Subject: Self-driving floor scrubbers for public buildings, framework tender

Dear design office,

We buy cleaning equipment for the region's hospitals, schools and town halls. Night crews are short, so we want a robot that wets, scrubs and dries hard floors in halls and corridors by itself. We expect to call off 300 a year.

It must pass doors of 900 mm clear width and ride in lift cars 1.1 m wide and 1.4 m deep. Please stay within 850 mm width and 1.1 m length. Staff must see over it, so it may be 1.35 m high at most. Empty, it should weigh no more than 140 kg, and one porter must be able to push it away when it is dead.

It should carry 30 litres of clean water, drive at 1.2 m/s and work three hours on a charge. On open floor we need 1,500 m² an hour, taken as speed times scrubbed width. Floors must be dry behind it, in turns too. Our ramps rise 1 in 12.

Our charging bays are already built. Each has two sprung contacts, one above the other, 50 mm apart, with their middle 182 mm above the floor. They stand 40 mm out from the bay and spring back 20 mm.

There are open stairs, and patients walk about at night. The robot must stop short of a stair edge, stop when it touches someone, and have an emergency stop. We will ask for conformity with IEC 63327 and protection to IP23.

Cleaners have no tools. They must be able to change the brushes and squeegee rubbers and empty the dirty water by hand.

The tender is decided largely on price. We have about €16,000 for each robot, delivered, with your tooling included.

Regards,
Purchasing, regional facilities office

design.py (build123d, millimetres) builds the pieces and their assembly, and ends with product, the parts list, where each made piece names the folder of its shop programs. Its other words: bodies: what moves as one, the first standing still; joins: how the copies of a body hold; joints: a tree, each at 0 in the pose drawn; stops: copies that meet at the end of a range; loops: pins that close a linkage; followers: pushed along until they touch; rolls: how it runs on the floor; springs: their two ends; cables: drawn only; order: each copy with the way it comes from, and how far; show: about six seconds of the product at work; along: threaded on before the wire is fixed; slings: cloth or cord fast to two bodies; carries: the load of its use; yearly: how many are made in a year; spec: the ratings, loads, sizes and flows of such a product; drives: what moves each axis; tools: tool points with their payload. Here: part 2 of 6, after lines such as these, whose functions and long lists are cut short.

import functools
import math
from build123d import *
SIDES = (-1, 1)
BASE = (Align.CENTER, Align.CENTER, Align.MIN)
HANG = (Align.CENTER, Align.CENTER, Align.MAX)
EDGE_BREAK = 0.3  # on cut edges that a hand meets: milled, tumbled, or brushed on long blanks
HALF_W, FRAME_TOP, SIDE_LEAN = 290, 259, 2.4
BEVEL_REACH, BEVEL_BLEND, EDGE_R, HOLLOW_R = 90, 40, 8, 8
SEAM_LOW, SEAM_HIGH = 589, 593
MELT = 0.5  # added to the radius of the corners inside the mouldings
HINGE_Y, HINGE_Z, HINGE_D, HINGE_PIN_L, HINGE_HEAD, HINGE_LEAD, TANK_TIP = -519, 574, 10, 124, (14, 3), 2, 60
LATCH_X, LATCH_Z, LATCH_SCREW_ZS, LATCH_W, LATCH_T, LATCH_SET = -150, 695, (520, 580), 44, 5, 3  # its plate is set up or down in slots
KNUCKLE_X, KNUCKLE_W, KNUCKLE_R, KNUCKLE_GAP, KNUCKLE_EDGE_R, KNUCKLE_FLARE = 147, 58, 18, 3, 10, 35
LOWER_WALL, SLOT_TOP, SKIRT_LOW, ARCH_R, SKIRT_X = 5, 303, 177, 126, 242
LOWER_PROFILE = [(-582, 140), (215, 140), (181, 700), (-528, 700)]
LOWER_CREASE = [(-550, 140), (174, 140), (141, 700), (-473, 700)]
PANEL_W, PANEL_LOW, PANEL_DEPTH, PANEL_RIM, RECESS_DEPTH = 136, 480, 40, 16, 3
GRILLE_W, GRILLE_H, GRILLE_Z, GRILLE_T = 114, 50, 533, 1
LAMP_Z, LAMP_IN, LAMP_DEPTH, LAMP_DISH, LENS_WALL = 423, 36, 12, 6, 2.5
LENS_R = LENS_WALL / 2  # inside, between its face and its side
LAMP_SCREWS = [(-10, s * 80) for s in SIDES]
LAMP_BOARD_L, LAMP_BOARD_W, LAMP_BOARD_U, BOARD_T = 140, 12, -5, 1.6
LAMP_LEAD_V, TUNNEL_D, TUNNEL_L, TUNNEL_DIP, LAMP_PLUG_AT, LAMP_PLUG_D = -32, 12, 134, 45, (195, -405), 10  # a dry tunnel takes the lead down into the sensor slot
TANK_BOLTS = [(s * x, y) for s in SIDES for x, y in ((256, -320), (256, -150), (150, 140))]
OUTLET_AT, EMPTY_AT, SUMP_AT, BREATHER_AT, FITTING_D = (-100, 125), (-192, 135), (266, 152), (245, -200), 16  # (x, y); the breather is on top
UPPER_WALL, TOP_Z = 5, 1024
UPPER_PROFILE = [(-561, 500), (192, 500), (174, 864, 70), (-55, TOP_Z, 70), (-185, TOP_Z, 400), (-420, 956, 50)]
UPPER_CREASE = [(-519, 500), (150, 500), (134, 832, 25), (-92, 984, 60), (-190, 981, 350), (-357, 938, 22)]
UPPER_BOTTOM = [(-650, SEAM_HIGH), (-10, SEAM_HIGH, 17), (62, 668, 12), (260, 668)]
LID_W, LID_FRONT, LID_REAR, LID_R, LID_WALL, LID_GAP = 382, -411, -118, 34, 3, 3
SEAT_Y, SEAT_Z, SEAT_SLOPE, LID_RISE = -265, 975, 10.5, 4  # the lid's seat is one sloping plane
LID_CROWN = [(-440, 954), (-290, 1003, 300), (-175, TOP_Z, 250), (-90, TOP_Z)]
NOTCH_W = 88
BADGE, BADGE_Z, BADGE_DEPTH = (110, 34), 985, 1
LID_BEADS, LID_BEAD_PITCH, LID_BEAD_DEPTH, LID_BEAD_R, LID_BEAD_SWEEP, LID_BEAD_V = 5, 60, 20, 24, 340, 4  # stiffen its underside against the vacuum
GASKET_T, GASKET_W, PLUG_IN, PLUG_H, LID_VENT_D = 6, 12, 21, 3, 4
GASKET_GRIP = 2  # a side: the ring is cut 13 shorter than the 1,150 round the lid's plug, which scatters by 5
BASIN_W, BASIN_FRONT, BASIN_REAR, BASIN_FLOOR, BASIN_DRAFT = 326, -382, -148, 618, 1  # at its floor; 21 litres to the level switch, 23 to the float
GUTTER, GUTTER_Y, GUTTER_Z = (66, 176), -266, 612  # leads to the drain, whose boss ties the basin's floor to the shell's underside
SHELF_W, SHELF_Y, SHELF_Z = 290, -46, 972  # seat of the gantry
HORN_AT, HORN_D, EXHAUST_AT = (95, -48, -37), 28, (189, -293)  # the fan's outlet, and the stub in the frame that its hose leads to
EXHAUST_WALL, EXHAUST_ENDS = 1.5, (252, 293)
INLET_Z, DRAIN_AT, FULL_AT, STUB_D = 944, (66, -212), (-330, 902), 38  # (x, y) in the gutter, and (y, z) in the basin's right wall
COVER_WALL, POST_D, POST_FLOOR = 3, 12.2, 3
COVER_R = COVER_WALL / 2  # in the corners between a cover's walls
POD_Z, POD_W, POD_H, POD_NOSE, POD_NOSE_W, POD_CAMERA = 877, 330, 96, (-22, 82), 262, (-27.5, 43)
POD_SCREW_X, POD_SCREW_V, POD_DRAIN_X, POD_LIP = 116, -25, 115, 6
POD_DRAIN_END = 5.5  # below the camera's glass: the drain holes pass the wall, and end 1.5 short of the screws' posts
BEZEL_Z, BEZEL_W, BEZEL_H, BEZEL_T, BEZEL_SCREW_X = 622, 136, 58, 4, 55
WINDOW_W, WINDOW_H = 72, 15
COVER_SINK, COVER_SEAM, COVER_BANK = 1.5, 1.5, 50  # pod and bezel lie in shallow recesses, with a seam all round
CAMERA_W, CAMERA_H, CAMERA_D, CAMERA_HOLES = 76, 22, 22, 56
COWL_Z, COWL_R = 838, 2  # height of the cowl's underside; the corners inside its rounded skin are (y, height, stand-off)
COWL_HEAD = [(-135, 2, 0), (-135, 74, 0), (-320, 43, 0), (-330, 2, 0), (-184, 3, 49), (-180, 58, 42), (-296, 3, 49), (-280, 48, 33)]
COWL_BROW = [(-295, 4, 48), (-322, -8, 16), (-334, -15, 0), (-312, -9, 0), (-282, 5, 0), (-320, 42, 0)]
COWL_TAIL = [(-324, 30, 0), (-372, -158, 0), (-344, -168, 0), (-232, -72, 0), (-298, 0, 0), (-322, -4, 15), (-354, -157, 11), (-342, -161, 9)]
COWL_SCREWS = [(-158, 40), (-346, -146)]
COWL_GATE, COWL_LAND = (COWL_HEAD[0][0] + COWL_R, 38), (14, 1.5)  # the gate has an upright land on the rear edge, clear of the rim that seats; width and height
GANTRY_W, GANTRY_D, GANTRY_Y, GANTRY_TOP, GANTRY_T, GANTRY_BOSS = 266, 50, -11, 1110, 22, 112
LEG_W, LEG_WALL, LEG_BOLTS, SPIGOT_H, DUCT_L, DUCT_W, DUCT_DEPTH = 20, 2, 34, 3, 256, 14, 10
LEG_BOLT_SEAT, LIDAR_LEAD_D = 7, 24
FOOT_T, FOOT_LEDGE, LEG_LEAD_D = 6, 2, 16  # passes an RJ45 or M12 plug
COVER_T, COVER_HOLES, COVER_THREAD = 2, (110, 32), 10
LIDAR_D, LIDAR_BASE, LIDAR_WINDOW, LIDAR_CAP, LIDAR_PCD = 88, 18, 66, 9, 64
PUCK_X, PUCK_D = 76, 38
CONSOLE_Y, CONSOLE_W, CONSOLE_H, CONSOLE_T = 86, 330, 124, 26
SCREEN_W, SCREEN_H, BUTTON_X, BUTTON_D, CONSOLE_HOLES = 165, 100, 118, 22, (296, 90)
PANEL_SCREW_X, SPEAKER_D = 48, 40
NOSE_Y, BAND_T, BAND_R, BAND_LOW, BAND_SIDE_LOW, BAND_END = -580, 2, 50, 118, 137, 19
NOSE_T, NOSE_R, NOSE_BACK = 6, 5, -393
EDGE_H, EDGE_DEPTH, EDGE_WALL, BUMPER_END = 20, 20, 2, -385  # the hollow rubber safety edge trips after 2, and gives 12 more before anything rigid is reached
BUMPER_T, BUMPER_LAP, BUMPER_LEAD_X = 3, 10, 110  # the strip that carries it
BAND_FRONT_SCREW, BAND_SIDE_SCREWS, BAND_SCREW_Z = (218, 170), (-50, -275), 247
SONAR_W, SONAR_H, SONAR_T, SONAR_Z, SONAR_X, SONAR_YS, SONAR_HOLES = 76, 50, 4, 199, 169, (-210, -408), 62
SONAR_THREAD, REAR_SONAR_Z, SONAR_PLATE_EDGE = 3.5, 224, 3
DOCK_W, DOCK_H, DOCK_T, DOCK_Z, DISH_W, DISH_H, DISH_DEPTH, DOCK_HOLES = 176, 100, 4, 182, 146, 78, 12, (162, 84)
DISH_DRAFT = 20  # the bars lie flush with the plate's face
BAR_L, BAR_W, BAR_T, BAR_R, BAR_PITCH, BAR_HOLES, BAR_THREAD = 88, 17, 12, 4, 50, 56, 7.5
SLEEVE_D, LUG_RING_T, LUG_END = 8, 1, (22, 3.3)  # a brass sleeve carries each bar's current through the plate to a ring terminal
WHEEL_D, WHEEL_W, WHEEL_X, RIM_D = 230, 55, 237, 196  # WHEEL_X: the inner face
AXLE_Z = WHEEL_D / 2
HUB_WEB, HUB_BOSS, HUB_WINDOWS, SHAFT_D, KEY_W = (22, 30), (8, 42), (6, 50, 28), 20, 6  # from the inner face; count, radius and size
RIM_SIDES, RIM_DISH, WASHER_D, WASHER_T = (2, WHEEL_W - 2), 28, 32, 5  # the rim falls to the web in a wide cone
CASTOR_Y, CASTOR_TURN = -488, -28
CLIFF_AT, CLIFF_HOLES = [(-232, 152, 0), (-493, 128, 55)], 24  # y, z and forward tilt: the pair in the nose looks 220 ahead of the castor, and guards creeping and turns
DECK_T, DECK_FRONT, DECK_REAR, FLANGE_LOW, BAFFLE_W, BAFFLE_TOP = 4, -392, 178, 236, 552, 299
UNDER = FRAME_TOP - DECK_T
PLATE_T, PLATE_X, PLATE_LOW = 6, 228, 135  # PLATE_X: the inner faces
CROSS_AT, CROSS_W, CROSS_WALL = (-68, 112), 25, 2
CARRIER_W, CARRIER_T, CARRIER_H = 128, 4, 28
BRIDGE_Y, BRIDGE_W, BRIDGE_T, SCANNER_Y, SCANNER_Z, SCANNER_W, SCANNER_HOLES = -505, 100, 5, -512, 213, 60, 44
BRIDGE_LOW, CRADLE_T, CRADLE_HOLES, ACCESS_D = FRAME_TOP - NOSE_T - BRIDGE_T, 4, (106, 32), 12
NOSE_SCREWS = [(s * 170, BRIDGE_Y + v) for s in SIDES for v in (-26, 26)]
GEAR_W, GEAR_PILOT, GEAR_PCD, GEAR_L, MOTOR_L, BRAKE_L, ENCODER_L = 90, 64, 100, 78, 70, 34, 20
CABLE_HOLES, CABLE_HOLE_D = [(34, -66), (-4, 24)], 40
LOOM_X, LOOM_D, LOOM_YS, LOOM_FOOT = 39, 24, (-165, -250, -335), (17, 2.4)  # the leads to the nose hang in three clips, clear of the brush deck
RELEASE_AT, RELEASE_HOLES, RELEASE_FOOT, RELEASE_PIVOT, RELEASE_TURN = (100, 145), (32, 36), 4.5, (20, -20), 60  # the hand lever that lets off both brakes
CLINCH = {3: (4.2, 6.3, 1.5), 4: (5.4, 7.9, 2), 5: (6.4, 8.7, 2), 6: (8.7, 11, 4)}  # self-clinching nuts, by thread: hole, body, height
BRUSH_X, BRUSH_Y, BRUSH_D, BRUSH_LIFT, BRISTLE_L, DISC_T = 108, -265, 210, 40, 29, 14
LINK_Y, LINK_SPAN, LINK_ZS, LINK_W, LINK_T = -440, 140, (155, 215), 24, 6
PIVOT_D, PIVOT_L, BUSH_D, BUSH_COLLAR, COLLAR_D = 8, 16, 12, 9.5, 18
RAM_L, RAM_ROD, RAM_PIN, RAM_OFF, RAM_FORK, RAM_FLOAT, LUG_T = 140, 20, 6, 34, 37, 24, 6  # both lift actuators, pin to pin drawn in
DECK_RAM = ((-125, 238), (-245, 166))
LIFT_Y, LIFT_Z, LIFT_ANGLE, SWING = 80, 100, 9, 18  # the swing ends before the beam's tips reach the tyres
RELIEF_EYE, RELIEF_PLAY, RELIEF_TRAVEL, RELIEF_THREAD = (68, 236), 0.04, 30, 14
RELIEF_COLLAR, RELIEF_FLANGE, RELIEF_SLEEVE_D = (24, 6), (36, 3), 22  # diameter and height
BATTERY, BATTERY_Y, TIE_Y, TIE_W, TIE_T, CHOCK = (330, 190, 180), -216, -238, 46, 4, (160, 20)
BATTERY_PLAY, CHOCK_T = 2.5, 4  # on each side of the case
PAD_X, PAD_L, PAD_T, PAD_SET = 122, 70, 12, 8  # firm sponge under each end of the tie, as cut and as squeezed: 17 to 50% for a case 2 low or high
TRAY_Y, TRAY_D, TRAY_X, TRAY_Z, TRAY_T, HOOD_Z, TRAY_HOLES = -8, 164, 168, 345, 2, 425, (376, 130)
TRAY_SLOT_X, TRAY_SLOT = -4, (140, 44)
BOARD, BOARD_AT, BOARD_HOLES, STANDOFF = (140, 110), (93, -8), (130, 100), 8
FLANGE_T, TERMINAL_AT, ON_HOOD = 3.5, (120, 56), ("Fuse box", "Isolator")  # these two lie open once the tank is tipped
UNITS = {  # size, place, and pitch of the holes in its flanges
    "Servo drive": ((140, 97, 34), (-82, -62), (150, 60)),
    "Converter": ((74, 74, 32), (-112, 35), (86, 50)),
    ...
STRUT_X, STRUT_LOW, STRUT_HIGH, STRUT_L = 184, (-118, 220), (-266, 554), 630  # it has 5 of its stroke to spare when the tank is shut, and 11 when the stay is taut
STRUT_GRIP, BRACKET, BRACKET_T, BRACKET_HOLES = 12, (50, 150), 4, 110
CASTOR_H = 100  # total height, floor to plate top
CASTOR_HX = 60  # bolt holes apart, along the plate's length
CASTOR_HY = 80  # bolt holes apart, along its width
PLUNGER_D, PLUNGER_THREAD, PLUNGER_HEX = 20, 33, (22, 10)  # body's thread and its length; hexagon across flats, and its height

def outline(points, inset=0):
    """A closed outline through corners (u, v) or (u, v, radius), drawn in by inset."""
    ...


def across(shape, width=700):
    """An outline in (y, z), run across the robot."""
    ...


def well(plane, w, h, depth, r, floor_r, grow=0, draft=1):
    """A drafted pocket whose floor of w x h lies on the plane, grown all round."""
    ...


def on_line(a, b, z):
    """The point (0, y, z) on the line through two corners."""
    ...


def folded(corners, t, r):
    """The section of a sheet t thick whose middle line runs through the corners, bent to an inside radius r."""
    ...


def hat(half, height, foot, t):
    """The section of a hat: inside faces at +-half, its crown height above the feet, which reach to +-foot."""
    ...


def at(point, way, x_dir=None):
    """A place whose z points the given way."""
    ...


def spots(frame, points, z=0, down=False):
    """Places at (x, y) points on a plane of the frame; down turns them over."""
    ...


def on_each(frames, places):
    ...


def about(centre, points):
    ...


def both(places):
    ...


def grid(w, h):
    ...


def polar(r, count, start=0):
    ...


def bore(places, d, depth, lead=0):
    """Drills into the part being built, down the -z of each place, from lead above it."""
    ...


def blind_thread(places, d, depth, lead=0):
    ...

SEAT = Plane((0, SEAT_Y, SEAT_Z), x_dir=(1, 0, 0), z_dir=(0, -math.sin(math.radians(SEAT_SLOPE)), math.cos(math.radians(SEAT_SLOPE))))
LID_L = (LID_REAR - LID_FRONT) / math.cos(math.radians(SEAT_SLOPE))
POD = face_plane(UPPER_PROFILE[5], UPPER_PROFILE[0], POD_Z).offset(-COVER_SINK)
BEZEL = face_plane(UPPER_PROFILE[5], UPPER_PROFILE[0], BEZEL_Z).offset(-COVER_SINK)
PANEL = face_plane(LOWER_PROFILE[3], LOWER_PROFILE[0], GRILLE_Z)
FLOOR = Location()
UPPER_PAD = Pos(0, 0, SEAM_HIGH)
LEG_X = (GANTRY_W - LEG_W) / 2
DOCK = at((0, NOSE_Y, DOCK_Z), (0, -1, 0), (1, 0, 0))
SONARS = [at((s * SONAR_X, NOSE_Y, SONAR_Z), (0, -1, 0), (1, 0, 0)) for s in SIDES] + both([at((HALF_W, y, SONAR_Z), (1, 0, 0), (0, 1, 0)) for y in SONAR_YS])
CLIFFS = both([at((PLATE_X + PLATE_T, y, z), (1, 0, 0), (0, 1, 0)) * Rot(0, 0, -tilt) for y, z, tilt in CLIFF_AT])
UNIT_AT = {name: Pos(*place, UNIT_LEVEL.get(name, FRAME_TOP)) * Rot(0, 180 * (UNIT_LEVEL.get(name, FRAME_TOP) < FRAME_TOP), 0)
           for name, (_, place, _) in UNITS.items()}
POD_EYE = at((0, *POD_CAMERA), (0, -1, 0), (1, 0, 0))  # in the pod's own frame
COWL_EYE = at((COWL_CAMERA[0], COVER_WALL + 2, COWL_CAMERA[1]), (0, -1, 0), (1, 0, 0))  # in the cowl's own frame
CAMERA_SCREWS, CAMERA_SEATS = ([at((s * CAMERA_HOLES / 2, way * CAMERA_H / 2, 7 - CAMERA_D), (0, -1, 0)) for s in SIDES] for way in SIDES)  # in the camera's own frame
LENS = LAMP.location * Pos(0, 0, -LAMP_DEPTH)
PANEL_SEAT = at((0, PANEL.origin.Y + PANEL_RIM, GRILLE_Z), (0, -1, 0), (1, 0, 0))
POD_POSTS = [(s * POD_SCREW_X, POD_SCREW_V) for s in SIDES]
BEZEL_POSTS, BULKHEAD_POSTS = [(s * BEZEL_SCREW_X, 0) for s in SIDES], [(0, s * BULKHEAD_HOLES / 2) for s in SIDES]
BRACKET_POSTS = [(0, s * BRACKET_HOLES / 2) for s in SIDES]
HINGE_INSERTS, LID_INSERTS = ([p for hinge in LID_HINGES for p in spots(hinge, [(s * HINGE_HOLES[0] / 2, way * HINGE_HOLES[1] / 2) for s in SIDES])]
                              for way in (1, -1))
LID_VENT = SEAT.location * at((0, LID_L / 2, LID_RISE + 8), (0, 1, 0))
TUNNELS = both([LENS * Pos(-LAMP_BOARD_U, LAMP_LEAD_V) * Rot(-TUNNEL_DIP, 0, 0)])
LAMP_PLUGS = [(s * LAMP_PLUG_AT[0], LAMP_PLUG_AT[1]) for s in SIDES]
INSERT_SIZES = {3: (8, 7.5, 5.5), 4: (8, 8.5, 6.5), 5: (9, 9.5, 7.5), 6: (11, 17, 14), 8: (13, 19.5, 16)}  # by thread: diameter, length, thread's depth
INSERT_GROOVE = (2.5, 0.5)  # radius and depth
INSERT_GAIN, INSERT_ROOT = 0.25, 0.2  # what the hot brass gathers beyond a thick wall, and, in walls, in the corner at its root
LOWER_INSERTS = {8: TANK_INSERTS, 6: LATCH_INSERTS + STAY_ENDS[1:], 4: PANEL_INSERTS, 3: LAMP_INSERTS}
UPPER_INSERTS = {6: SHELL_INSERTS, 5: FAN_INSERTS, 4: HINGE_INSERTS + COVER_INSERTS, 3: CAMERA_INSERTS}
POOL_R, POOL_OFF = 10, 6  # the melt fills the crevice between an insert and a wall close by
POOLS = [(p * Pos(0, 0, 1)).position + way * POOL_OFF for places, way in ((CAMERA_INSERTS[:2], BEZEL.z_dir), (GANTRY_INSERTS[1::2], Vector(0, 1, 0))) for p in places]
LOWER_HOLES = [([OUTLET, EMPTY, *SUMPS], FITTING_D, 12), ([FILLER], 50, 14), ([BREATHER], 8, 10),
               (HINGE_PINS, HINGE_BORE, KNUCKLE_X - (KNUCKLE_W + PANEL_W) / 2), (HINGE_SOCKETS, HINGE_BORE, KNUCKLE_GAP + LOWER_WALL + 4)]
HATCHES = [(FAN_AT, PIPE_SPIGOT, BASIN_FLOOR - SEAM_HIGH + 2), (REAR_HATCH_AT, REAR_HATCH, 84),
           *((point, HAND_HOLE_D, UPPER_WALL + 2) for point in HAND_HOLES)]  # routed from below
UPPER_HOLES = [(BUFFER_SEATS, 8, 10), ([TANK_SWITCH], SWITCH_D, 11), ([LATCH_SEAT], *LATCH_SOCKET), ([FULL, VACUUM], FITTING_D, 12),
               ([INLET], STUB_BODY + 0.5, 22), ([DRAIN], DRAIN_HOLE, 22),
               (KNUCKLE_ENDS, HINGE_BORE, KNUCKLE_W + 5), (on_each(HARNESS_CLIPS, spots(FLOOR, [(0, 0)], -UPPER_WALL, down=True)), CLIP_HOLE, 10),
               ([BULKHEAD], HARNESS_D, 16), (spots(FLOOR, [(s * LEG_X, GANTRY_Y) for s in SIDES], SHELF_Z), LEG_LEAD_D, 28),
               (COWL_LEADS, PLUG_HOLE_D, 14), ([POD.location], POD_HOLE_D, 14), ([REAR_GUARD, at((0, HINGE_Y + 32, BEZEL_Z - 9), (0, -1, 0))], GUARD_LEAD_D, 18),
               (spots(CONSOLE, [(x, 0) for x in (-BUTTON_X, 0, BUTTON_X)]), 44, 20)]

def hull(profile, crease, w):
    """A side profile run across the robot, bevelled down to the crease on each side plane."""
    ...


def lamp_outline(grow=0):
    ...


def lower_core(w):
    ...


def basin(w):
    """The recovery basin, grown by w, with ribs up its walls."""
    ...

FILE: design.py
def upper_core(w):
    hollow = HOLLOW_R + EDGE_R
    with BuildPart() as body:
        add(across(outline([*UPPER_BOTTOM, (260, 1100), (-650, 1100)], w)))
        with BuildPart(mode=Mode.PRIVATE) as knuckle:  # a wedge, rounded about the hinge; the shell's front cuts it off
            tip, rise = KNUCKLE_R / math.tan(math.radians(KNUCKLE_FLARE / 2)), (KNUCKLE_R + 24) / math.tan(math.radians(KNUCKLE_FLARE))
            wedge = outline([(KNUCKLE_R, -tip, KNUCKLE_R), (KNUCKLE_R, 60, 12), (-24, 60, 12), (-24, rise - tip, 12)], w)
            add(across(Pos(HINGE_Y, HINGE_Z) * wedge, KNUCKLE_W - 2 * w))
            fillet(knuckle.faces().filter_by(Axis.X).edges(), KNUCKLE_EDGE_R - w)
        with Locations([(s * KNUCKLE_X, 0, 0) for s in SIDES]):
            add(knuckle.part)
        fillet(body.edges(Select.NEW), hollow)
        add(hull(UPPER_PROFILE, UPPER_CREASE, w), mode=Mode.INTERSECT)
        for pocket in (  # the lid's recess and its finger notch; basin; seat of the gantry
                well(Plane(SEAT.location * Pos(0, -30)), LID_W + 2 * LID_GAP, LID_L + 2 * LID_GAP + 60, 70, LID_R + LID_GAP, hollow, w),
                well(Plane(SEAT.location * Pos(0, -LID_L / 2 - 16, -7)), NOTCH_W, 44, 30, 12, hollow, w, 10),
                basin(w),
                well(Plane((0, SHELF_Y + 60, SHELF_Z)), SHELF_W, 120, 80, 12, hollow, w, 2)):
            add(pocket, mode=Mode.SUBTRACT)
        with BuildPart(mode=Mode.PRIVATE) as niche:  # the front camera hangs from its ceiling
            add(well(Plane((0, HINGE_Y - 10, BEZEL_Z + 70), x_dir=(1, 0, 0), z_dir=(0, 0, -1)), CAMERA_W + 14, 90, 120, 10, hollow, w))
            split(bisect_by=Plane(BEZEL.from_local_coords((0, CAMERA_H / 2 + w)), z_dir=-BEZEL.y_dir))
            fillet(niche.faces().sort_by(Axis.Z)[-1].edges(), hollow - 1)
        add(niche.part, mode=Mode.SUBTRACT)
    return body.part


def grown(solid, r):
    """A solid grown by r all round. Its faces are put in order of size, so that later cuts come out the same each time."""
    faces = solid.offset_3d(None, r).faces()
    return Solid(Shell(faces.sort_by(lambda f: (-round(f.area), *(round(v) for v in f.center())))))


def swollen(core, wall):
    """A shell's outside, or the room inside its wall, where the melt gathers a little in the corners."""
    inset = EDGE_R + (MELT if wall else 0)
    return grown(core(inset).solid(), inset - wall)


def insert_room(d, w=0, lead=0):
    """The outside of an insert, with its domed end and anchoring groove, or of the wall w thick that covers it."""
    outside, length, _ = INSERT_SIZES[d]
    r, (groove_r, groove_depth) = outside / 2 + w + INSERT_GAIN * (w > LID_WALL), INSERT_GROOVE
    with BuildPart() as room:
        with Locations((0, 0, outside / 2 - length)):
            Cylinder(r, lead + length - outside / 2, align=BASE)
            Sphere(r, arc_size2=0, align=HANG)
        if w:
            with Locations((0, 0, 1 - w)):
                Cone(r - 1, r + INSERT_ROOT * w + 1, INSERT_ROOT * w + 2, align=HANG)
        else:
            with Locations((0, 0, -groove_r)):
                Torus(r + groove_r - groove_depth, groove_r, mode=Mode.SUBTRACT)
    return room.part


def insert_rooms(inserts, w=0):
    return [p * insert_room(d, w, 1) for d, places in inserts.items() for p in places]


@functools.cache
def lower_body(w=0):
    with BuildPart() as body:
        add(swollen(lower_core, w))
        bore(TUNNELS, TUNNEL_D + 2.06 * w, TUNNEL_L, lead=TUNNEL_D)
        if w:
            fillet(body.edges(Select.NEW), 0.4 * w)
        add(insert_rooms(LOWER_INSERTS, w), mode=Mode.SUBTRACT)
    return body.part


@functools.cache
def upper_body(w=0):
    with BuildPart() as body:
        add(swollen(upper_core, w))
        add(well(Plane((DRAIN_AT[0], GUTTER_Y, GUTTER_Z)), *GUTTER, BASIN_FLOOR - GUTTER_Z + 1, 24, 5 + w, w, 10), mode=Mode.SUBTRACT)
        for seat, width, height in ((POD, POD_W, POD_H), (BEZEL, BEZEL_W, BEZEL_H)):
            seam = COVER_SEAM + w * (1 / math.cos(math.radians(COVER_BANK)) - 1)
            add(well(seat, width + 2 * seam, height + 2 * seam, 2 * COVER_SINK, 4 + seam, 2 + w, w, COVER_BANK), mode=Mode.SUBTRACT)
        add(insert_rooms(UPPER_INSERTS, w), mode=Mode.SUBTRACT)
        if w:
            with Locations(POOLS):
                Sphere(POOL_R, mode=Mode.SUBTRACT)
    return body.part


def under_crown(depth):
    return across(outline([*LID_CROWN, (-90, 900), (-440, 900)], depth))


@functools.cache
def lid_body(w=0):
    with BuildPart() as body:
        with BuildSketch(SEAT.offset(LID_RISE + w)):
            RectangleRounded(LID_W - 2 * w, LID_L - 2 * w, LID_R - w)
        extrude(amount=60)
        add(under_crown(w), mode=Mode.INTERSECT)
        fillet(body.edges().filter_by(lambda e: abs(e.tangent_at(0.5).dot(SEAT.z_dir)) < 0.5 and abs(e.center().X) + abs(e.center().Y - SEAT_Y) > 135), 5 - w)
        with BuildSketch(SEAT.offset(LID_RISE - PLUG_H + w)):  # the gasket is stretched round this plug
            RectangleRounded(LID_W - 2 * (PLUG_IN + w), LID_L - 2 * (PLUG_IN + w), 26 - w)
        extrude(amount=PLUG_H + 1)
        if w:
            fillet(body.edges(Select.NEW), w - 0.5)
        with BuildPart(mode=Mode.SUBTRACT):  # the badge's recess
            with BuildSketch(Plane(on_line(*LID_CROWN[:2], BADGE_Z), x_dir=SEAT.x_dir, z_dir=SEAT.z_dir)):
                SlotOverall(*(size + w for size in BADGE))
            extrude(amount=12, both=True)
            add(under_crown(BADGE_DEPTH + w), mode=Mode.SUBTRACT)
        with Locations(SEAT.location * Pos(0, LID_BEAD_V, LID_RISE - PLUG_H + LID_BEAD_DEPTH - LID_BEAD_SWEEP)):
            with GridLocations(LID_BEAD_PITCH, 0, LID_BEADS, 1):
                Torus(LID_BEAD_SWEEP - LID_BEAD_R, LID_BEAD_R + w, rotation=(0, 90, 0), mode=Mode.SUBTRACT)
        add(insert_rooms({4: LID_INSERTS}, w), mode=Mode.SUBTRACT)
    return body.part


def make_lower_shell():
    with BuildPart() as shell:
        add(lower_body())
        add(lower_body(LOWER_WALL), mode=Mode.SUBTRACT)
        for places, d, depth in LOWER_HOLES:
            bore(places, d, depth, lead=2)
    return shell.part


def make_upper_shell():
    with BuildPart() as shell:
        add(upper_body())
        add(upper_body(UPPER_WALL), mode=Mode.SUBTRACT)
        for places, d, depth in UPPER_HOLES:
            bore(places, d, depth, lead=2)
        for point, d, depth in HATCHES:
            bore(spots(UPPER_PAD, [point], down=True), d, depth, lead=2)
    return shell.part


def make_lid():
    with BuildPart() as lid:
        add(lid_body())
        add(lid_body(LID_WALL), mode=Mode.SUBTRACT)
        bore([LID_VENT], LID_VENT_D, 2 * LID_WALL, lead=1)
    return lid.part


def make_lid_gasket():
    """Sponge rubber, drawn as cut."""
    with BuildPart() as gasket:
        with BuildSketch():
            RectangleRounded(LID_W - 2 * (PLUG_IN - GASKET_W), LID_L - 2 * (PLUG_IN - GASKET_W), 26 + GASKET_W)
            RectangleRounded(LID_W - 2 * (PLUG_IN + GASKET_GRIP), LID_L - 2 * (PLUG_IN + GASKET_GRIP), 26 - GASKET_GRIP, mode=Mode.SUBTRACT)
        extrude(amount=GASKET_T)
    return gasket.part


def make_hinge_pin():
    """Head in the front panel's pocket, where the panel keeps it in."""
    with BuildPart() as pin:
        Cylinder(HINGE_D / 2, HINGE_PIN_L, align=HANG)
        Cylinder(HINGE_HEAD[0] / 2, HINGE_HEAD[1], align=BASE)
        chamfer(pin.edges().sort_by(Axis.Z)[0], HINGE_LEAD)
    return pin.part


def make_latch_plate():
    """Stands up from the lower shell's rear, and carries the sprung pin that holds the upper one shut."""
    half, (low, high) = LATCH_W / 2, (z - LATCH_Z for z in LATCH_SCREW_ZS)
    return plate([(-half, low - 16, 8), (half, low - 16, 8), (half, half, 20), (-half, half, 20)], LATCH_T, [(0, 0, PLUNGER_D)],
                 [((0, v - LATCH_SET), (0, v + LATCH_SET), 6.6) for v in (low, high)])


# ---------------------------------------------------------------- Moulded covers. Each stands on z = 0, and is its body less the room that the core forms.

def slot(length, width):
    with BuildSketch() as shape:
        SlotOverall(length, width)
    return shape.sketch


def post(point, d, low, high=100):
    """Diameter d at its foot, and drafted by 0.6 degrees."""
    return Solid.make_cone(d / 2, d / 2 + (high - low) / 100, high - low, Plane((*point, low)))


def screw_wells(points, low=0, head=8.2, shank=4.3, floor=POST_FLOOR):
    return [post(p, head, low + floor) + Solid.make_cylinder(shank / 2, floor + 1, Plane((*p, low))) for p in points]


def cored(body, screws, eye=None):
    """A cover's room, less the posts for its own screws and the bosses that its camera is screwed to."""
    with BuildPart() as room:
        add(body)
        add([post(p, POST_D, 0) for p in screws], mode=Mode.SUBTRACT)
        for seat in on_each([eye] if eye else [], CAMERA_SEATS):
            add((post(tuple(seat.position)[:2], 6.2, seat.position.Z) - Solid.make_cone(1.25, 0.9, 35, Plane(seat.position))), mode=Mode.SUBTRACT)
    return room.part


def window(eye, length=60):
    return eye * extrude(slot(WINDOW_W, WINDOW_H), amount=length, mode=Mode.PRIVATE)


def pod_body(w=0):
    lean = 0.2  # draft of the lips
    with BuildPart() as body:
        add(across(outline([(-POD_H / 2 - 2 * lean, -12), (POD_H / 2 + 2 * lean, -12), (POD_H / 2 - lean, POD_LIP - 2), (*POD_NOSE, 9),
                            (-POD_H / 2 + lean, POD_LIP)], w)))
        with BuildSketch(Plane.XZ):
            slope = (POD_W - POD_NOSE_W) / 2 / POD_NOSE[1]
            add(outline([(s * (POD_W / 2 - slope * z), z) for s, z in ((-1, -20), (1, -20), (1, 100), (-1, 100))], w))
        extrude(amount=POD_H, both=True, mode=Mode.INTERSECT)
        split(bisect_by=Plane.XY)
        fillet(body.edges().filter_by(lambda e: e.center().Z > 0.1 and abs(e.center().X) > 100), 4 - w)
    return body.part


def pod_room():
    return cored(pod_body(COVER_WALL), POD_POSTS, POD_EYE)


def pod_openings():
    """The camera's window and two drain holes, formed by one slide."""
    return [window(POD_EYE), *(POD_EYE * Solid.make_cylinder(3, 60, Plane((s * POD_DRAIN_X, -8, POD_DRAIN_END))) for s in SIDES)]


def make_pod():
    with BuildPart() as pod:
        add(pod_body())
        add([pod_room(), *screw_wells(POD_POSTS), *pod_openings()], mode=Mode.SUBTRACT)
    return pod.part


def make_bezel():
    with BuildPart() as bezel:
        with BuildSketch():
            RectangleRounded(BEZEL_W, BEZEL_H, 3)
        extrude(amount=BEZEL_T, taper=2)
        fillet(bezel.edges().group_by(Axis.Z)[-1], 1.5)
        extrude(slot(WINDOW_W, WINDOW_H), amount=BEZEL_T, taper=-3, mode=Mode.SUBTRACT)
        add(screw_wells(BEZEL_POSTS), mode=Mode.SUBTRACT)
    return bezel.part


def cowl_facets():
    """The hood, the brow in front of it and the fin below, each with the radius of its edges."""
    for corners, radius in ((COWL_HEAD, COWL_R), (COWL_BROW, 0.9 * COWL_R), (COWL_TAIL, 0.8 * COWL_R)):
        with BuildPart() as block:
            ConvexPolyhedron(corners)
        yield block.part.solid(), radius


def cowl_room():
    """Each facet's room is drawn smaller and swollen, which rounds its corners."""
    rooms = []
    for block, radius in list(cowl_facets()):
        with BuildPart() as core:
            with Locations((0, 0, -COVER_WALL)):
                Box(900, 500, 100, align=BASE)
            for face in block.faces().filter_by(lambda f: f.normal_at().Z > 0):
                split(bisect_by=Plane(face).offset(radius - COVER_WALL - COVER_R), keep=Keep.BOTTOM)
        with BuildPart() as room:
            add(grown(core.solid(), COVER_R))
            split(bisect_by=Plane.XY)
        rooms.append(room.part)
    return cored(rooms, COWL_SCREWS, COWL_EYE)


def make_left_cowl():
    """A faceted hood with a fin under its front; a camera looks down out of it."""
    facets, room = list(cowl_facets()), cowl_room()
    with BuildPart() as cowl:
        add([grown(block, radius) for block, radius in facets])
        split(bisect_by=Plane.XY)
        with Locations(COWL_GATE):
            Box(COWL_R, *COWL_LAND, align=(Align.MAX, Align.CENTER, Align.MIN))
        add([room, *screw_wells(COWL_SCREWS), window(COWL_EYE, 10)], mode=Mode.SUBTRACT)
    return cowl.part


def make_right_cowl():
    return mirror(make_left_cowl(), Plane.YZ)


PANEL_FACE = Plane(PANEL_SEAT.inverse() * PANEL.location)
PANEL_POSTS = [(s * PANEL_SCREW_X, 0) for s in SIDES]


def panel_body(w=0):
    """Follows the shell's front and its brow; the recess takes the grille."""
    low, high = (PANEL_SEAT.inverse() * Pos(on_line(LOWER_PROFILE[3], LOWER_PROFILE[0], z)) for z in (PANEL_LOW + 2, SEAM_LOW))
    (_, y0, z0), (_, y1, z1) = low.position, high.position
    with BuildPart() as body:
        add(across(outline([(y0 - 1, -30), (y1 + 1, -30), (y1, z1 + 1, 24), (y0, z0 + 1, 4)], w)))
        with BuildSketch():
            with Locations((0, y0 + 98.5)):
                RectangleRounded(PANEL_W - 2 * w, 200 - 2 * w, HOLLOW_R - w)
        extrude(amount=40, taper=1, mode=Mode.INTERSECT)
        add(well(PANEL_FACE.offset(-RECESS_DEPTH), GRILLE_W + 1, GRILLE_H + 1, 9, 3, 0.3 + w, w, 8), mode=Mode.SUBTRACT)
    return body.part


def panel_ribs():
    """What stands out behind the panel: its two posts, and two fins that keep the hinge pins in."""
    fins = [Solid.extrude_taper(Face(Wire.make_rect(12, 1.6, Plane((s * (PANEL_W / 2 - 8.6), HINGE_Z - GRILLE_Z, -12)))), (0, 0, 22), -0.6) for s in SIDES]
    return [post(p, POST_D, PANEL_RIM - PANEL_DEPTH, PANEL_RIM - RECESS_DEPTH - 1) for p in PANEL_POSTS] + fins


def panel_wells():
    return screw_wells(PANEL_POSTS, PANEL_RIM - PANEL_DEPTH)


def make_front_panel():
    """Fills the pocket under the bezel. The speaker and the screws lie behind the grille."""
    with BuildPart() as panel:
        add(panel_body())
        add(panel_body(COVER_WALL), mode=Mode.SUBTRACT)
        add(panel_ribs())
        add([*panel_wells(), post((0, 0), SPEAKER_D - 8, 0)], mode=Mode.SUBTRACT)
    return panel.part


def make_grille():
    with BuildPart() as grille:
        with BuildSketch():
            RectangleRounded(GRILLE_W, GRILLE_H, 3)
            with GridLocations(6, 6, 13, 7):
                Circle(1.5, mode=Mode.SUBTRACT)
            with Locations(PANEL_POSTS):  # for the key that turns the panel's screws
                Circle(2, mode=Mode.SUBTRACT)
        extrude(amount=GRILLE_T)
    return grille.part


LENS_POSTS = [(-u, v) for u, v in LAMP_SCREWS]


def lens_body(w=0):
    """Its face follows the shell's corner."""
    with BuildPart() as body:
        with BuildSketch():
            add(lamp_outline(-w))
        extrude(amount=LAMP_DEPTH + 3, taper=1)
        add(LENS.inverse() * hull(LOWER_PROFILE, LOWER_CREASE, w - 0.5), mode=Mode.INTERSECT)
    return body.part


def lens_room():
    with BuildPart() as room:
        add(lens_body(LENS_WALL))
        walls = room.faces().filter_by(lambda f: abs(f.normal_at().Z) < 0.1)
        fillet(walls.edges().filter_by(lambda e: e.bounding_box().min.Z > 0.1), LENS_R)
        add([post(p, 10.4, 0) for p in LENS_POSTS], mode=Mode.SUBTRACT)
        with BuildSketch(Plane.XY.offset(BOARD_T)):  # ribs for the board
            with Locations([(0, s * (LAMP_BOARD_L / 2 - 4)) for s in SIDES]):
                Rectangle(60, 1.4)
        extrude(amount=LAMP_DEPTH + 3, taper=-0.6, mode=Mode.SUBTRACT)
    return room.part


def make_left_lens():
    with BuildPart() as lens:
        add(lens_body())
        add([lens_room(), *screw_wells(LENS_POSTS, 0, 6.2, 3.2, 2)], mode=Mode.SUBTRACT)
    return lens.part


def make_right_lens():
    return mirror(make_left_lens(), Plane.YZ)


def make_lamp_board():
    with BuildPart() as board:
        Box(LAMP_BOARD_W, LAMP_BOARD_L, BOARD_T, align=BASE)
    return board.part


def console_body(w=0):
    with BuildPart() as body:
        with BuildSketch():
            RectangleRounded(CONSOLE_W - 2 * w, CONSOLE_H - 2 * w, 14 - w)
        extrude(amount=CONSOLE_T - w, taper=2)
        fillet(body.edges().group_by(Axis.Z)[-1], 5 - w)
    return body.part


def console_room():
    return cored(console_body(COVER_WALL), grid(*CONSOLE_HOLES))


def make_console():
    """Screen, stop button and key on the sloping rear."""
    with BuildPart() as console:
        add(console_body())
        add([console_room(), *screw_wells(grid(*CONSOLE_HOLES))], mode=Mode.SUBTRACT)
        Box(SCREEN_W - 9, SCREEN_H - 9, 3 * CONSOLE_T, mode=Mode.SUBTRACT)
        bore(spots(FLOOR, [(s * BUTTON_X, 0) for s in SIDES], CONSOLE_T), BUTTON_D + 0.3, COVER_WALL + 1)
    return console.part


# ---------------------------------------------------------------- Gantry

def gantry_plan():
    with BuildSketch() as plan:
        Rectangle(GANTRY_W, GANTRY_D)
        Circle(GANTRY_BOSS / 2)
        fillet(plan.vertices().filter_by(lambda v: abs(v.X) < GANTRY_BOSS / 2 - 0.1), 7)
    return plan.sketch


def leg_spigot():
    with BuildSketch() as spigot:
        RectangleRounded(LEG_W - 2 * LEG_WALL - 0.4, GANTRY_D - 2 * LEG_WALL - 0.4, 3)
    return spigot.sketch


def make_gantry_beam():
    """Its top is z = 0. A duct underneath takes the leads from the lidar and the aerials to the legs."""
    with BuildPart() as beam:
        extrude(gantry_plan(), amount=-GANTRY_T)
        chamfer(beam.faces().filter_by(Plane.XY).edges(), EDGE_BREAK)
        with BuildSketch(Plane.XY.offset(-GANTRY_T)):  # spigots for the legs
            with Locations([(s * LEG_X, 0) for s in SIDES]):
                add(leg_spigot())
        extrude(amount=-SPIGOT_H)
        with BuildSketch(Plane.XY.offset(DUCT_DEPTH - GANTRY_T)):
            SlotOverall(DUCT_L, DUCT_W)
        extrude(amount=-DUCT_DEPTH - SPIGOT_H, mode=Mode.SUBTRACT)
        with Locations(grid(2 * LEG_X, LEG_BOLTS)):
            CounterBoreHole(3.3, 5.5, LEG_BOLT_SEAT)
        with Locations(polar(LIDAR_PCD / 2, 4, 45)):
            Hole(2.25)
        with Locations([(s * PUCK_X, 0) for s in SIDES]):
            Hole(5)
        Hole(LIDAR_LEAD_D / 2)
        blind_thread(spots(FLOOR, grid(*COVER_HOLES), -GANTRY_T, down=True), 4, COVER_THREAD)
    return beam.part


def make_gantry_leg():
    with BuildPart() as leg:
        with BuildSketch():
            Rectangle(LEG_W, GANTRY_D)
            Rectangle(LEG_W - 2 * LEG_WALL, GANTRY_D - 2 * LEG_WALL, mode=Mode.SUBTRACT)
        extrude(amount=GANTRY_TOP - GANTRY_T - SHELF_Z - FOOT_T)
    return leg.part


def make_gantry_foot():
    """Closes a leg and bears on the faces of its two inserts, so that the bolts clamp metal to metal."""
    x, y = LEG_W / 2 + FOOT_LEDGE, GANTRY_D / 2 + FOOT_LEDGE
    return plate([(-x, -y, 2), (x, -y, 2), (x, y, 2), (-x, y, 2)], FOOT_T, [(0, 0, LEG_LEAD_D), *((0, s * LEG_BOLTS / 2, 6.6) for s in SIDES)])


def make_duct_cover():
    with BuildPart() as cover:
        with BuildSketch():
            RectangleRounded(2 * LEG_X - LEG_W - 2, GANTRY_D - 4, 3)
            Circle(GANTRY_BOSS / 2 - 12)
            with Locations(grid(*COVER_HOLES) + polar(LIDAR_PCD / 2, 4, 45)):
                Circle(2.25, mode=Mode.SUBTRACT)
        extrude(amount=COVER_T)
    return cover.part


# ---------------------------------------------------------------- Chassis band

def sonar_opening():
    with BuildSketch() as opening:
        SlotOverall(SONAR_W - 25, SONAR_H - 17)
        with GridLocations(SONAR_HOLES, 1, 2, 1):
            Circle(1.7)
    return opening.sketch

def make_band():
    with BuildSketch() as side:
        top = FRAME_TOP - NOSE_T
        Polygon((NOSE_Y - 5, BAND_LOW), (BUMPER_END - 17, BAND_LOW), (BUMPER_END, BAND_SIDE_LOW), (BAND_END, BAND_SIDE_LOW), (BAND_END, FRAME_TOP),
                (NOSE_BACK + 1, FRAME_TOP), (NOSE_BACK + 1, top), (NOSE_Y - 5, top), align=None)
        with Locations((0, AXLE_Z)):
            Circle(ARCH_R - 2, mode=Mode.SUBTRACT)
    with BuildPart() as band:
        x, y = HALF_W - BAND_T / 2, NOSE_Y + BAND_T / 2
        extrude(folded([(-x, BAND_END), (-x, y), (x, y), (x, BAND_END)], BAND_T, BAND_R - BAND_T), amount=FRAME_TOP)
        add(across(side.sketch), mode=Mode.INTERSECT)
        with BuildSketch([Plane(p) for p in SONARS]):
            add(sonar_opening())
        with BuildSketch(Plane(DOCK)):
            RectangleRounded(DISH_W + 7, DISH_H + 7, 31)
            with GridLocations(*DOCK_HOLES, 2, 2):
                Circle(CLINCH[3][0] / 2)
        extrude(amount=-BAND_T, mode=Mode.SUBTRACT)
        bore(BAND_SCREWS, 5.5, BAND_T)
    return band.part


BUMPER_Z = BAND_LOW - EDGE_H / 2
BUMPER_LEAD = at((BUMPER_LEAD_X, NOSE_Y + BAND_T + BUMPER_T, BUMPER_Z), (0, 1, 0))
BAND_SCREWS = both([at((BAND_FRONT_SCREW[0], NOSE_Y, BAND_FRONT_SCREW[1]), (0, -1, 0))] + [at((HALF_W, y, BAND_SCREW_Z), (1, 0, 0)) for y in BAND_SIDE_SCREWS])


def make_bumper():
    """Lapped inside the band's lower edge; it carries the safety edge round the nose and both corners."""
    x, y = HALF_W - BAND_T - BUMPER_T / 2, NOSE_Y + BAND_T + BUMPER_T / 2
    section = folded([(-x, BUMPER_END), (-x, y), (x, y), (x, BUMPER_END)], BUMPER_T, BAND_R - BAND_T - BUMPER_T)
    with BuildPart() as bumper:
        extrude(Plane.XY.offset(BAND_LOW - EDGE_H) * section, amount=EDGE_H + BUMPER_LAP)
        bore([BUMPER_LEAD], 6, BUMPER_T)  # for the switch's lead
    return bumper.part


def nose_plan():
    return outline([(-HALF_W, NOSE_Y, BAND_R), (HALF_W, NOSE_Y, BAND_R), (HALF_W, NOSE_BACK, NOSE_T), (-HALF_W, NOSE_BACK, NOSE_T)])


def scanner_window():
    with BuildSketch() as opening:
        with Locations((0, SCANNER_Y)):
            RectangleRounded(SCANNER_W + 2, SCANNER_W + 2, 7)
    return opening.sketch


def make_nose_plate():
    """The floor of the sensor slot; its rounded edge caps the band."""
    with BuildPart() as plate:
        extrude(nose_plan(), amount=NOSE_T)
        fillet(plate.edges().group_by(Axis.Z)[-1], NOSE_R)
        with BuildSketch():
            add(scanner_window())
            with Locations(NOSE_SCREWS):
                Circle(2.25)
            with Locations(LAMP_PLUGS):
                Circle(LAMP_PLUG_D / 2)
        extrude(amount=NOSE_T, mode=Mode.SUBTRACT)
    return plate.part


def dock_dish(w=0):
    with BuildPart() as dish:
        with BuildSketch(Plane.XY.offset(DOCK_T)):
            grow = w / math.cos(math.radians(DISH_DRAFT))
            RectangleRounded(DISH_W + 2 * grow, DISH_H + 2 * grow, 28 + grow)
        extrude(amount=-DISH_DEPTH - w, taper=DISH_DRAFT)
        fillet(dish.edges().group_by(Axis.Z)[0], 1.5 + w)
    return dish.part


def make_charging_plate():
    with BuildPart() as plate:
        with BuildSketch():
            RectangleRounded(DOCK_W, DOCK_H, 2)
        extrude(amount=DOCK_T, taper=1)
        add(dock_dish(COVER_WALL))
        fillet(plate.faces().filter_by(Plane.XY).sort_by(Axis.Z)[1].inner_wires()[0].edges(), COVER_R)  # behind the plate
        add([dock_dish(), *screw_wells(grid(*DOCK_HOLES), 0, 6.4, 3.4, 2)], mode=Mode.SUBTRACT)
        for x, d in ((-BAR_HOLES / 2, 5.5), (BAR_HOLES / 2, SLEEVE_D + 0.3)):
            with Locations([(x, s * BAR_PITCH / 2) for s in SIDES]):
                Hole(d / 2)
    return plate.part


def make_contact_bar():
    with BuildPart() as bar:
        extrude(slot(BAR_L, BAR_W), amount=BAR_T)
        fillet(bar.edges().group_by(Axis.Z)[-1], BAR_R)
        blind_thread(spots(FLOOR, [(s * BAR_HOLES / 2, 0) for s in SIDES], down=True), 5, BAR_THREAD)
    return bar.part


# ---------------------------------------------------------------- Drive wheels: z outward from the inner face

def hub_casting(stock=0):
    """Rim, web, boss and ribs, drafted from the web's inner face; stock lies on the faces that are turned."""
    (web_in, web_out), (boss_in, boss_out), (v, w), r = HUB_WEB, HUB_BOSS, RIM_SIDES, RIM_D / 2
    with BuildPart() as hub:
        with BuildSketch(Plane.XZ):
            add(outline([(0, boss_in - stock), (22, boss_in - stock), (23, web_in, 4), (r - 10, web_in, 4), (r - 8, v - stock), (r + stock, v - stock),
                         (r + 1.4 * stock, web_in),
                         (r + stock, w + stock), (r - 7 + stock, w + stock), (r - RIM_DISH, web_out, 10), (23, web_out, 4), (21, boss_out + stock), (0, boss_out + stock)]))
        revolve(axis=Axis.Z)
        count, radius, d = HUB_WINDOWS
        with BuildSketch(Plane.XY.offset(web_out - 1)):
            with PolarLocations(r / 2 + 5, count, 180 / count):
                Rectangle(r - 26, 11)
        extrude(amount=9, taper=10)
        fillet(hub.edges(Select.NEW), 3)
        with Locations([(x, y, web_in) for x, y in polar(radius, count)]):
            Cone(d / 2, d / 2 + 1, web_out - web_in + 1, align=BASE, mode=Mode.SUBTRACT)
    return hub.part


def keyway_reach(d, key):
    return d / 2 + key / 2 - 0.2


def keyed_bore(d, key, length):
    """A reamed bore with a DIN 6885 keyway toward +x."""
    add(Solid.make_cylinder(d / 2, length), mode=Mode.SUBTRACT)
    add(Solid.make_box(keyway_reach(d, key), key, length, Plane((0, -key / 2, 0))), mode=Mode.SUBTRACT)


def make_wheel_hub():
    with BuildPart() as hub:
        add(hub_casting())
        keyed_bore(SHAFT_D, KEY_W, WHEEL_W)
    return hub.part


def make_tyre():
    with BuildPart() as tyre:
        with BuildSketch(Plane.XZ):
            add(outline([(RIM_D / 2, RIM_SIDES[0]), (WHEEL_D / 2, 0, 8), (WHEEL_D / 2, WHEEL_W, 8), (RIM_D / 2, RIM_SIDES[1])]))
        revolve(axis=Axis.Z)
    return tyre.part


def make_end_washer():
    """Draws a hub against its shaft's shoulder."""
    with BuildPart() as washer:
        Cylinder(WASHER_D / 2, WASHER_T, align=BASE)
        Hole(4.5)
    return washer.part


# ---------------------------------------------------------------- Frame weldment

UNIT_SCREWS = {name: spots(UNIT_AT[name], grid(*holes), FLANGE_T) for name, (_, _, holes) in UNITS.items()}
TIE_HALF = BATTERY[0] / 2 + BATTERY_PLAY
TIE_SCREWS = spots(FLOOR, [(s * (TIE_HALF + 20), TIE_Y) for s in SIDES], FRAME_TOP + TIE_T)
TRAY_SCREWS = spots(FLOOR, about((0, TRAY_Y), grid(*TRAY_HOLES)), FRAME_TOP + 2 * TRAY_T)
LOOM_SCREWS = spots(FLOOR, [(LOOM_X + LOOM_FOOT[0], y) for y in LOOM_YS], UNDER - LOOM_FOOT[1], down=True)
RELEASE = Pos(*RELEASE_AT, UNDER)
RELEASE_SCREWS = spots(RELEASE, grid(*RELEASE_HOLES), -RELEASE_FOOT, down=True)
DECK_TAPS = LOOM_SCREWS + RELEASE_SCREWS + [p for name in UNITS if name not in ("Computer", "Charge diode", *ON_HOOD) for p in UNIT_SCREWS[name]]
HOOD_NUTS = spots(FLOOR, [tuple(p.position)[:2] for name in ON_HOOD for p in UNIT_SCREWS[name]], HOOD_Z, down=True)
CLIFF_SCREWS = on_each(CLIFFS, spots(FLOOR, [(s * CLIFF_HOLES / 2, 0) for s in SIDES], 3))
BAY_NUTS = spots(FLOOR, [tuple(p.position)[:2] for p in TIE_SCREWS + TRAY_SCREWS], UNDER, down=True)
BAND_NUTS = [p * Pos(0, 0, -BAND_T - DECK_T) * Rot(180, 0, 0) for p in BAND_SCREWS if p.position.Y > DECK_FRONT]
CRADLE_SCREWS = spots(FLOOR, about((0, SCANNER_Y), grid(*CRADLE_HOLES)), BRIDGE_LOW - CRADLE_T, down=True)
SCANNER_SCREWS = spots(FLOOR, about((0, SCANNER_Y), grid(SCANNER_HOLES, SCANNER_HOLES)), SCANNER_Z - CRADLE_T, down=True)
PLATE_TAPS = [(LINK_Y, z, 6) for z in LINK_ZS] + [(p.position.Y, p.position.Z, 4) for p in CLIFF_SCREWS if p.position.X > 0]
LINK_END_Y = LINK_Y + LINK_SPAN
LINK_END_ZS = [z + BRUSH_LIFT / 2 for z in LINK_ZS]


def plate(corners, t, holes=(), slots=()):
    """A flat piece in its own xy: holes are (x, y, diameter), slots are (one end, the other, width)."""
    with BuildPart() as flat:
        with BuildSketch():
            add(outline(corners))
            for x, y, d in holes:
                with Locations((x, y)):
                    Circle(d / 2, mode=Mode.SUBTRACT)
            for a, b, width in slots:
                SlotCenterPoint((Vector(a) + Vector(b)) / 2, b, width, mode=Mode.SUBTRACT)
        extrude(amount=t)
    return flat.part


def make_frame_deck():
    x, z, bend = HALF_W - BAND_T - DECK_T / 2, FRAME_TOP - DECK_T / 2, 2 * DECK_T
    with BuildPart() as deck:
        extrude(Plane.XZ.offset(-BAND_END + 4) * folded([(-x, FLANGE_LOW), (-x, z), (x, z), (x, FLANGE_LOW)], DECK_T, DECK_T),
                amount=BAND_END - 4 - DECK_FRONT - 2 * bend)
        y = DECK_FRONT + DECK_T / 2
        add(across(folded([(y, BAFFLE_TOP), (y, z), (0, z)], DECK_T, DECK_T), BAFFLE_W))
        rear = PLATE_X + PLATE_T
        extrude(Plane.XY.offset(UNDER) * outline([(-rear, 0), (rear, 0), (rear, DECK_REAR, 10), (-rear, DECK_REAR, 10)]), amount=DECK_T)
        with BuildSketch(Plane.XY.offset(UNDER)):
            for points, d in ((TANK_BOLTS, 11), (CABLE_HOLES, CABLE_HOLE_D), ([EXHAUST_AT], HORN_D + 0.2), ([OUTLET_AT], 50), ([EMPTY_AT], 34),
                              ([(0, RELIEF_EYE[0])], RELIEF_COLLAR[0] + 2)):
                with Locations(points):
                    Circle(d / 2)
            with Locations((STRUT_X + STRUT_GRIP / 2, STRUT_LOW[0] - 15)):
                SlotOverall(54, 17, rotation=90)
        extrude(amount=DECK_T, mode=Mode.SUBTRACT)
        bore(DECK_TAPS, 4, RELEASE_FOOT + DECK_T)
        bore(BAY_NUTS, CLINCH[6][0], DECK_T)
        bore(BAND_NUTS, CLINCH[5][0], DECK_T, lead=1)
    return deck.part


def make_side_plate():
    """Drawn in (y, z). The gearbox's pilot centres in the large hole."""
    nose, low = NOSE_Y + BAND_T + LUG_T, AXLE_Z - 56
    corners = [(nose, FRAME_TOP - NOSE_T), (nose, 135), (nose + 18, CASTOR_H), (-418, CASTOR_H, 5), (-392, PLATE_LOW, 20), (-128, PLATE_LOW, 20),
               (-62, low, 20), (102, low, 20),
               (DECK_REAR - 10, 205, 20), (DECK_REAR - 10, UNDER), (DECK_FRONT + 8, UNDER), (DECK_FRONT + 5, FRAME_TOP - NOSE_T)]
    holes = [(0, AXLE_Z, GEAR_PILOT + 0.3), *((y, AXLE_Z + z, 6.6) for y, z in polar(GEAR_PCD / 2, 4, 45)), *PLATE_TAPS,
             (*CROSS_AT, 8), (LIFT_Y, LIFT_Z, 22), (-505, 185, 60)]  # the last two and the slots let a driver and the leads through
    return plate(corners, PLATE_T, holes, [((STRUT_LOW[0], 214), (90, 214), 40), ((-360, 200), (-270, 200), 56)])


def make_cross_tube():
    """Braces the side plates beside the axle."""
    with BuildPart() as tube:
        with BuildSketch(Plane.YZ):
            RectangleRounded(CROSS_W, CROSS_W, 2 * CROSS_WALL)
            RectangleRounded(CROSS_W - 2 * CROSS_WALL, CROSS_W - 2 * CROSS_WALL, CROSS_WALL, mode=Mode.SUBTRACT)
        extrude(amount=PLATE_X, both=True)
    return tube.part


def make_castor_carrier():
    y, z = (CARRIER_W - CARRIER_T) / 2, CARRIER_T / 2
    with BuildPart() as carrier:
        add(across(folded([(-y, CARRIER_H), (-y, z), (y, z), (y, CARRIER_H)], CARRIER_T, CARRIER_T), 2 * PLATE_X))
        with GridLocations(CASTOR_HX, CASTOR_HY, 2, 2):
            Hole(4.5)
        with Locations([(p.position.X, p.position.Y - CASTOR_Y) for p in CRADLE_SCREWS + UNIT_SCREWS["Charge diode"]]):  # a driver reaches up to the bridge
            Hole(ACCESS_D / 2)
    return carrier.part


def make_nose_bridge():
    """Carries the nose plate; the low lidar looks out over it."""
    with BuildPart() as bridge:
        with BuildSketch(Plane.XY.offset(BRIDGE_LOW)):
            with Locations((0, BRIDGE_Y)):
                Rectangle(2 * PLATE_X, BRIDGE_W)
            with Locations((0, SCANNER_Y)):  # wide enough for a driver on the castor's bolts
                RectangleRounded(CASTOR_HX + ACCESS_D + 2, SCANNER_W + 2, 7, mode=Mode.SUBTRACT)
        extrude(amount=BRIDGE_T)
        bore(spots(FLOOR, NOSE_SCREWS, FRAME_TOP) + CRADLE_SCREWS + UNIT_SCREWS["Charge diode"], 4, NOSE_T + BRIDGE_T)
    return bridge.part


def make_lidar_cradle():
    """Drops out of the bridge with the low lidar, so that the tanks can stay on."""
    section = hat(SCANNER_W / 2 + 6, BRIDGE_LOW - SCANNER_Z, CRADLE_HOLES[0] / 2 + 9, CRADLE_T)
    with BuildPart() as cradle:
        extrude(Plane((0, SCANNER_Y, BRIDGE_LOW), (1, 0, 0), (0, 1, 0)) * section, amount=SCANNER_W / 2, both=True)
        bore(CRADLE_SCREWS + SCANNER_SCREWS, 4.5, CRADLE_T)
    return cradle.part


def make_band_lug():
    x = PLATE_X + PLATE_T - BAND_FRONT_SCREW[0]
    return plate([(-11, -12, 5), (x, -12), (x, 12), (-11, 12, 5)], LUG_T, [(0, 0, 5)])


def hanging_lug(drop, hole, root, tip=10):
    """Hangs from a plate; its hole is the origin."""
    return plate([(-root / 2, drop), (-tip, -tip, tip - 1), (tip, -tip, tip - 1), (root / 2, drop)], LUG_T, [(0, 0, hole)])


def make_actuator_lug():
    return hanging_lug(UNDER - DECK_RAM[0][1], RAM_PIN + 0.2, 22, 9)


def make_strut_lug():
    return hanging_lug(UNDER - STRUT_LOW[1], 6, 40)


def make_squeegee_hanger():
    return hanging_lug(UNDER - LIFT_Z, BUSH_D, 80, 16)


def make_strut_bracket():
    """Spreads the strut's thrust under the shell; its two screws stand in line with the eye."""
    return plate([(sx * BRACKET[0] / 2, sy * BRACKET[1] / 2, 12) for sx, sy in ((-1, -1), (1, -1), (1, 1), (-1, 1))], BRACKET_T, [(*p, 6.6) for p in BRACKET_POSTS])


def make_sonar_plate():
    """Hangs under the deck's rear edge."""
    x, low, top = SONAR_W / 2 + SONAR_PLATE_EDGE, -SONAR_H / 2 - SONAR_PLATE_EDGE, UNDER - REAR_SONAR_Z
    with BuildPart() as flat:
        with BuildSketch():
            add(outline([(-x, low, 12), (x, low, 12), (x, top), (-x, top)]))
            add(sonar_opening(), mode=Mode.SUBTRACT)
        extrude(amount=BAND_T)
    return flat.part


def make_exhaust_stub():
    with BuildPart() as stub:
        with BuildSketch(Plane.XY.offset(EXHAUST_ENDS[0])):
            Circle(HORN_D / 2)
            Circle(HORN_D / 2 - EXHAUST_WALL, mode=Mode.SUBTRACT)
        extrude(amount=EXHAUST_ENDS[1] - EXHAUST_ENDS[0])
    return stub.part


def make_battery_chock():
    """Stands on edge in front of the battery and behind it."""
    length, height = CHOCK
    return plate([(-length / 2, 0), (length / 2, 0), (length / 2, height, 8), (-length / 2, height, 8)], CHOCK_T)


def make_battery_tie():
    with BuildPart() as tie:
        extrude(Plane.XZ * hat(TIE_HALF, BATTERY[2] + PAD_SET, TIE_HALF + 31, TIE_T), amount=TIE_W / 2, both=True)
        bore(spots(FLOOR, [(p.position.X, 0) for p in TIE_SCREWS], TIE_T), 6.6, TIE_T)
    return tie.part


def make_battery_pad():
    with BuildPart() as pad:
        with BuildSketch():
            RectangleRounded(PAD_L, TIE_W - 4, 4)
        extrude(amount=PAD_T)
    return pad.part


BOARD_POSTS = about(BOARD_AT, grid(*BOARD_HOLES))


def make_electronics_tray():
    """Bridges the power units, and carries the computer and the control board."""
    with BuildPart() as tray:
        extrude(Plane((0, TRAY_Y, FRAME_TOP), (1, 0, 0), (0, -1, 0)) * hat(TRAY_X, TRAY_Z - FRAME_TOP, TRAY_HOLES[0] / 2 + 10, TRAY_T), amount=TRAY_D / 2,
                both=True)
        bore(TRAY_SCREWS, 6.6, 2 * TRAY_T)
        extrude(Plane((TRAY_SLOT_X, TRAY_Y, TRAY_Z), x_dir=(0, 1, 0)) * slot(*TRAY_SLOT), amount=TRAY_T, mode=Mode.SUBTRACT)  # way of the leads
        bore(UNIT_SCREWS["Computer"], 7.2, FLANGE_T + STANDOFF + TRAY_T)
        bore(spots(FLOOR, BOARD_POSTS, TRAY_Z + TRAY_T), 4.2, TRAY_T)
    return tray.part
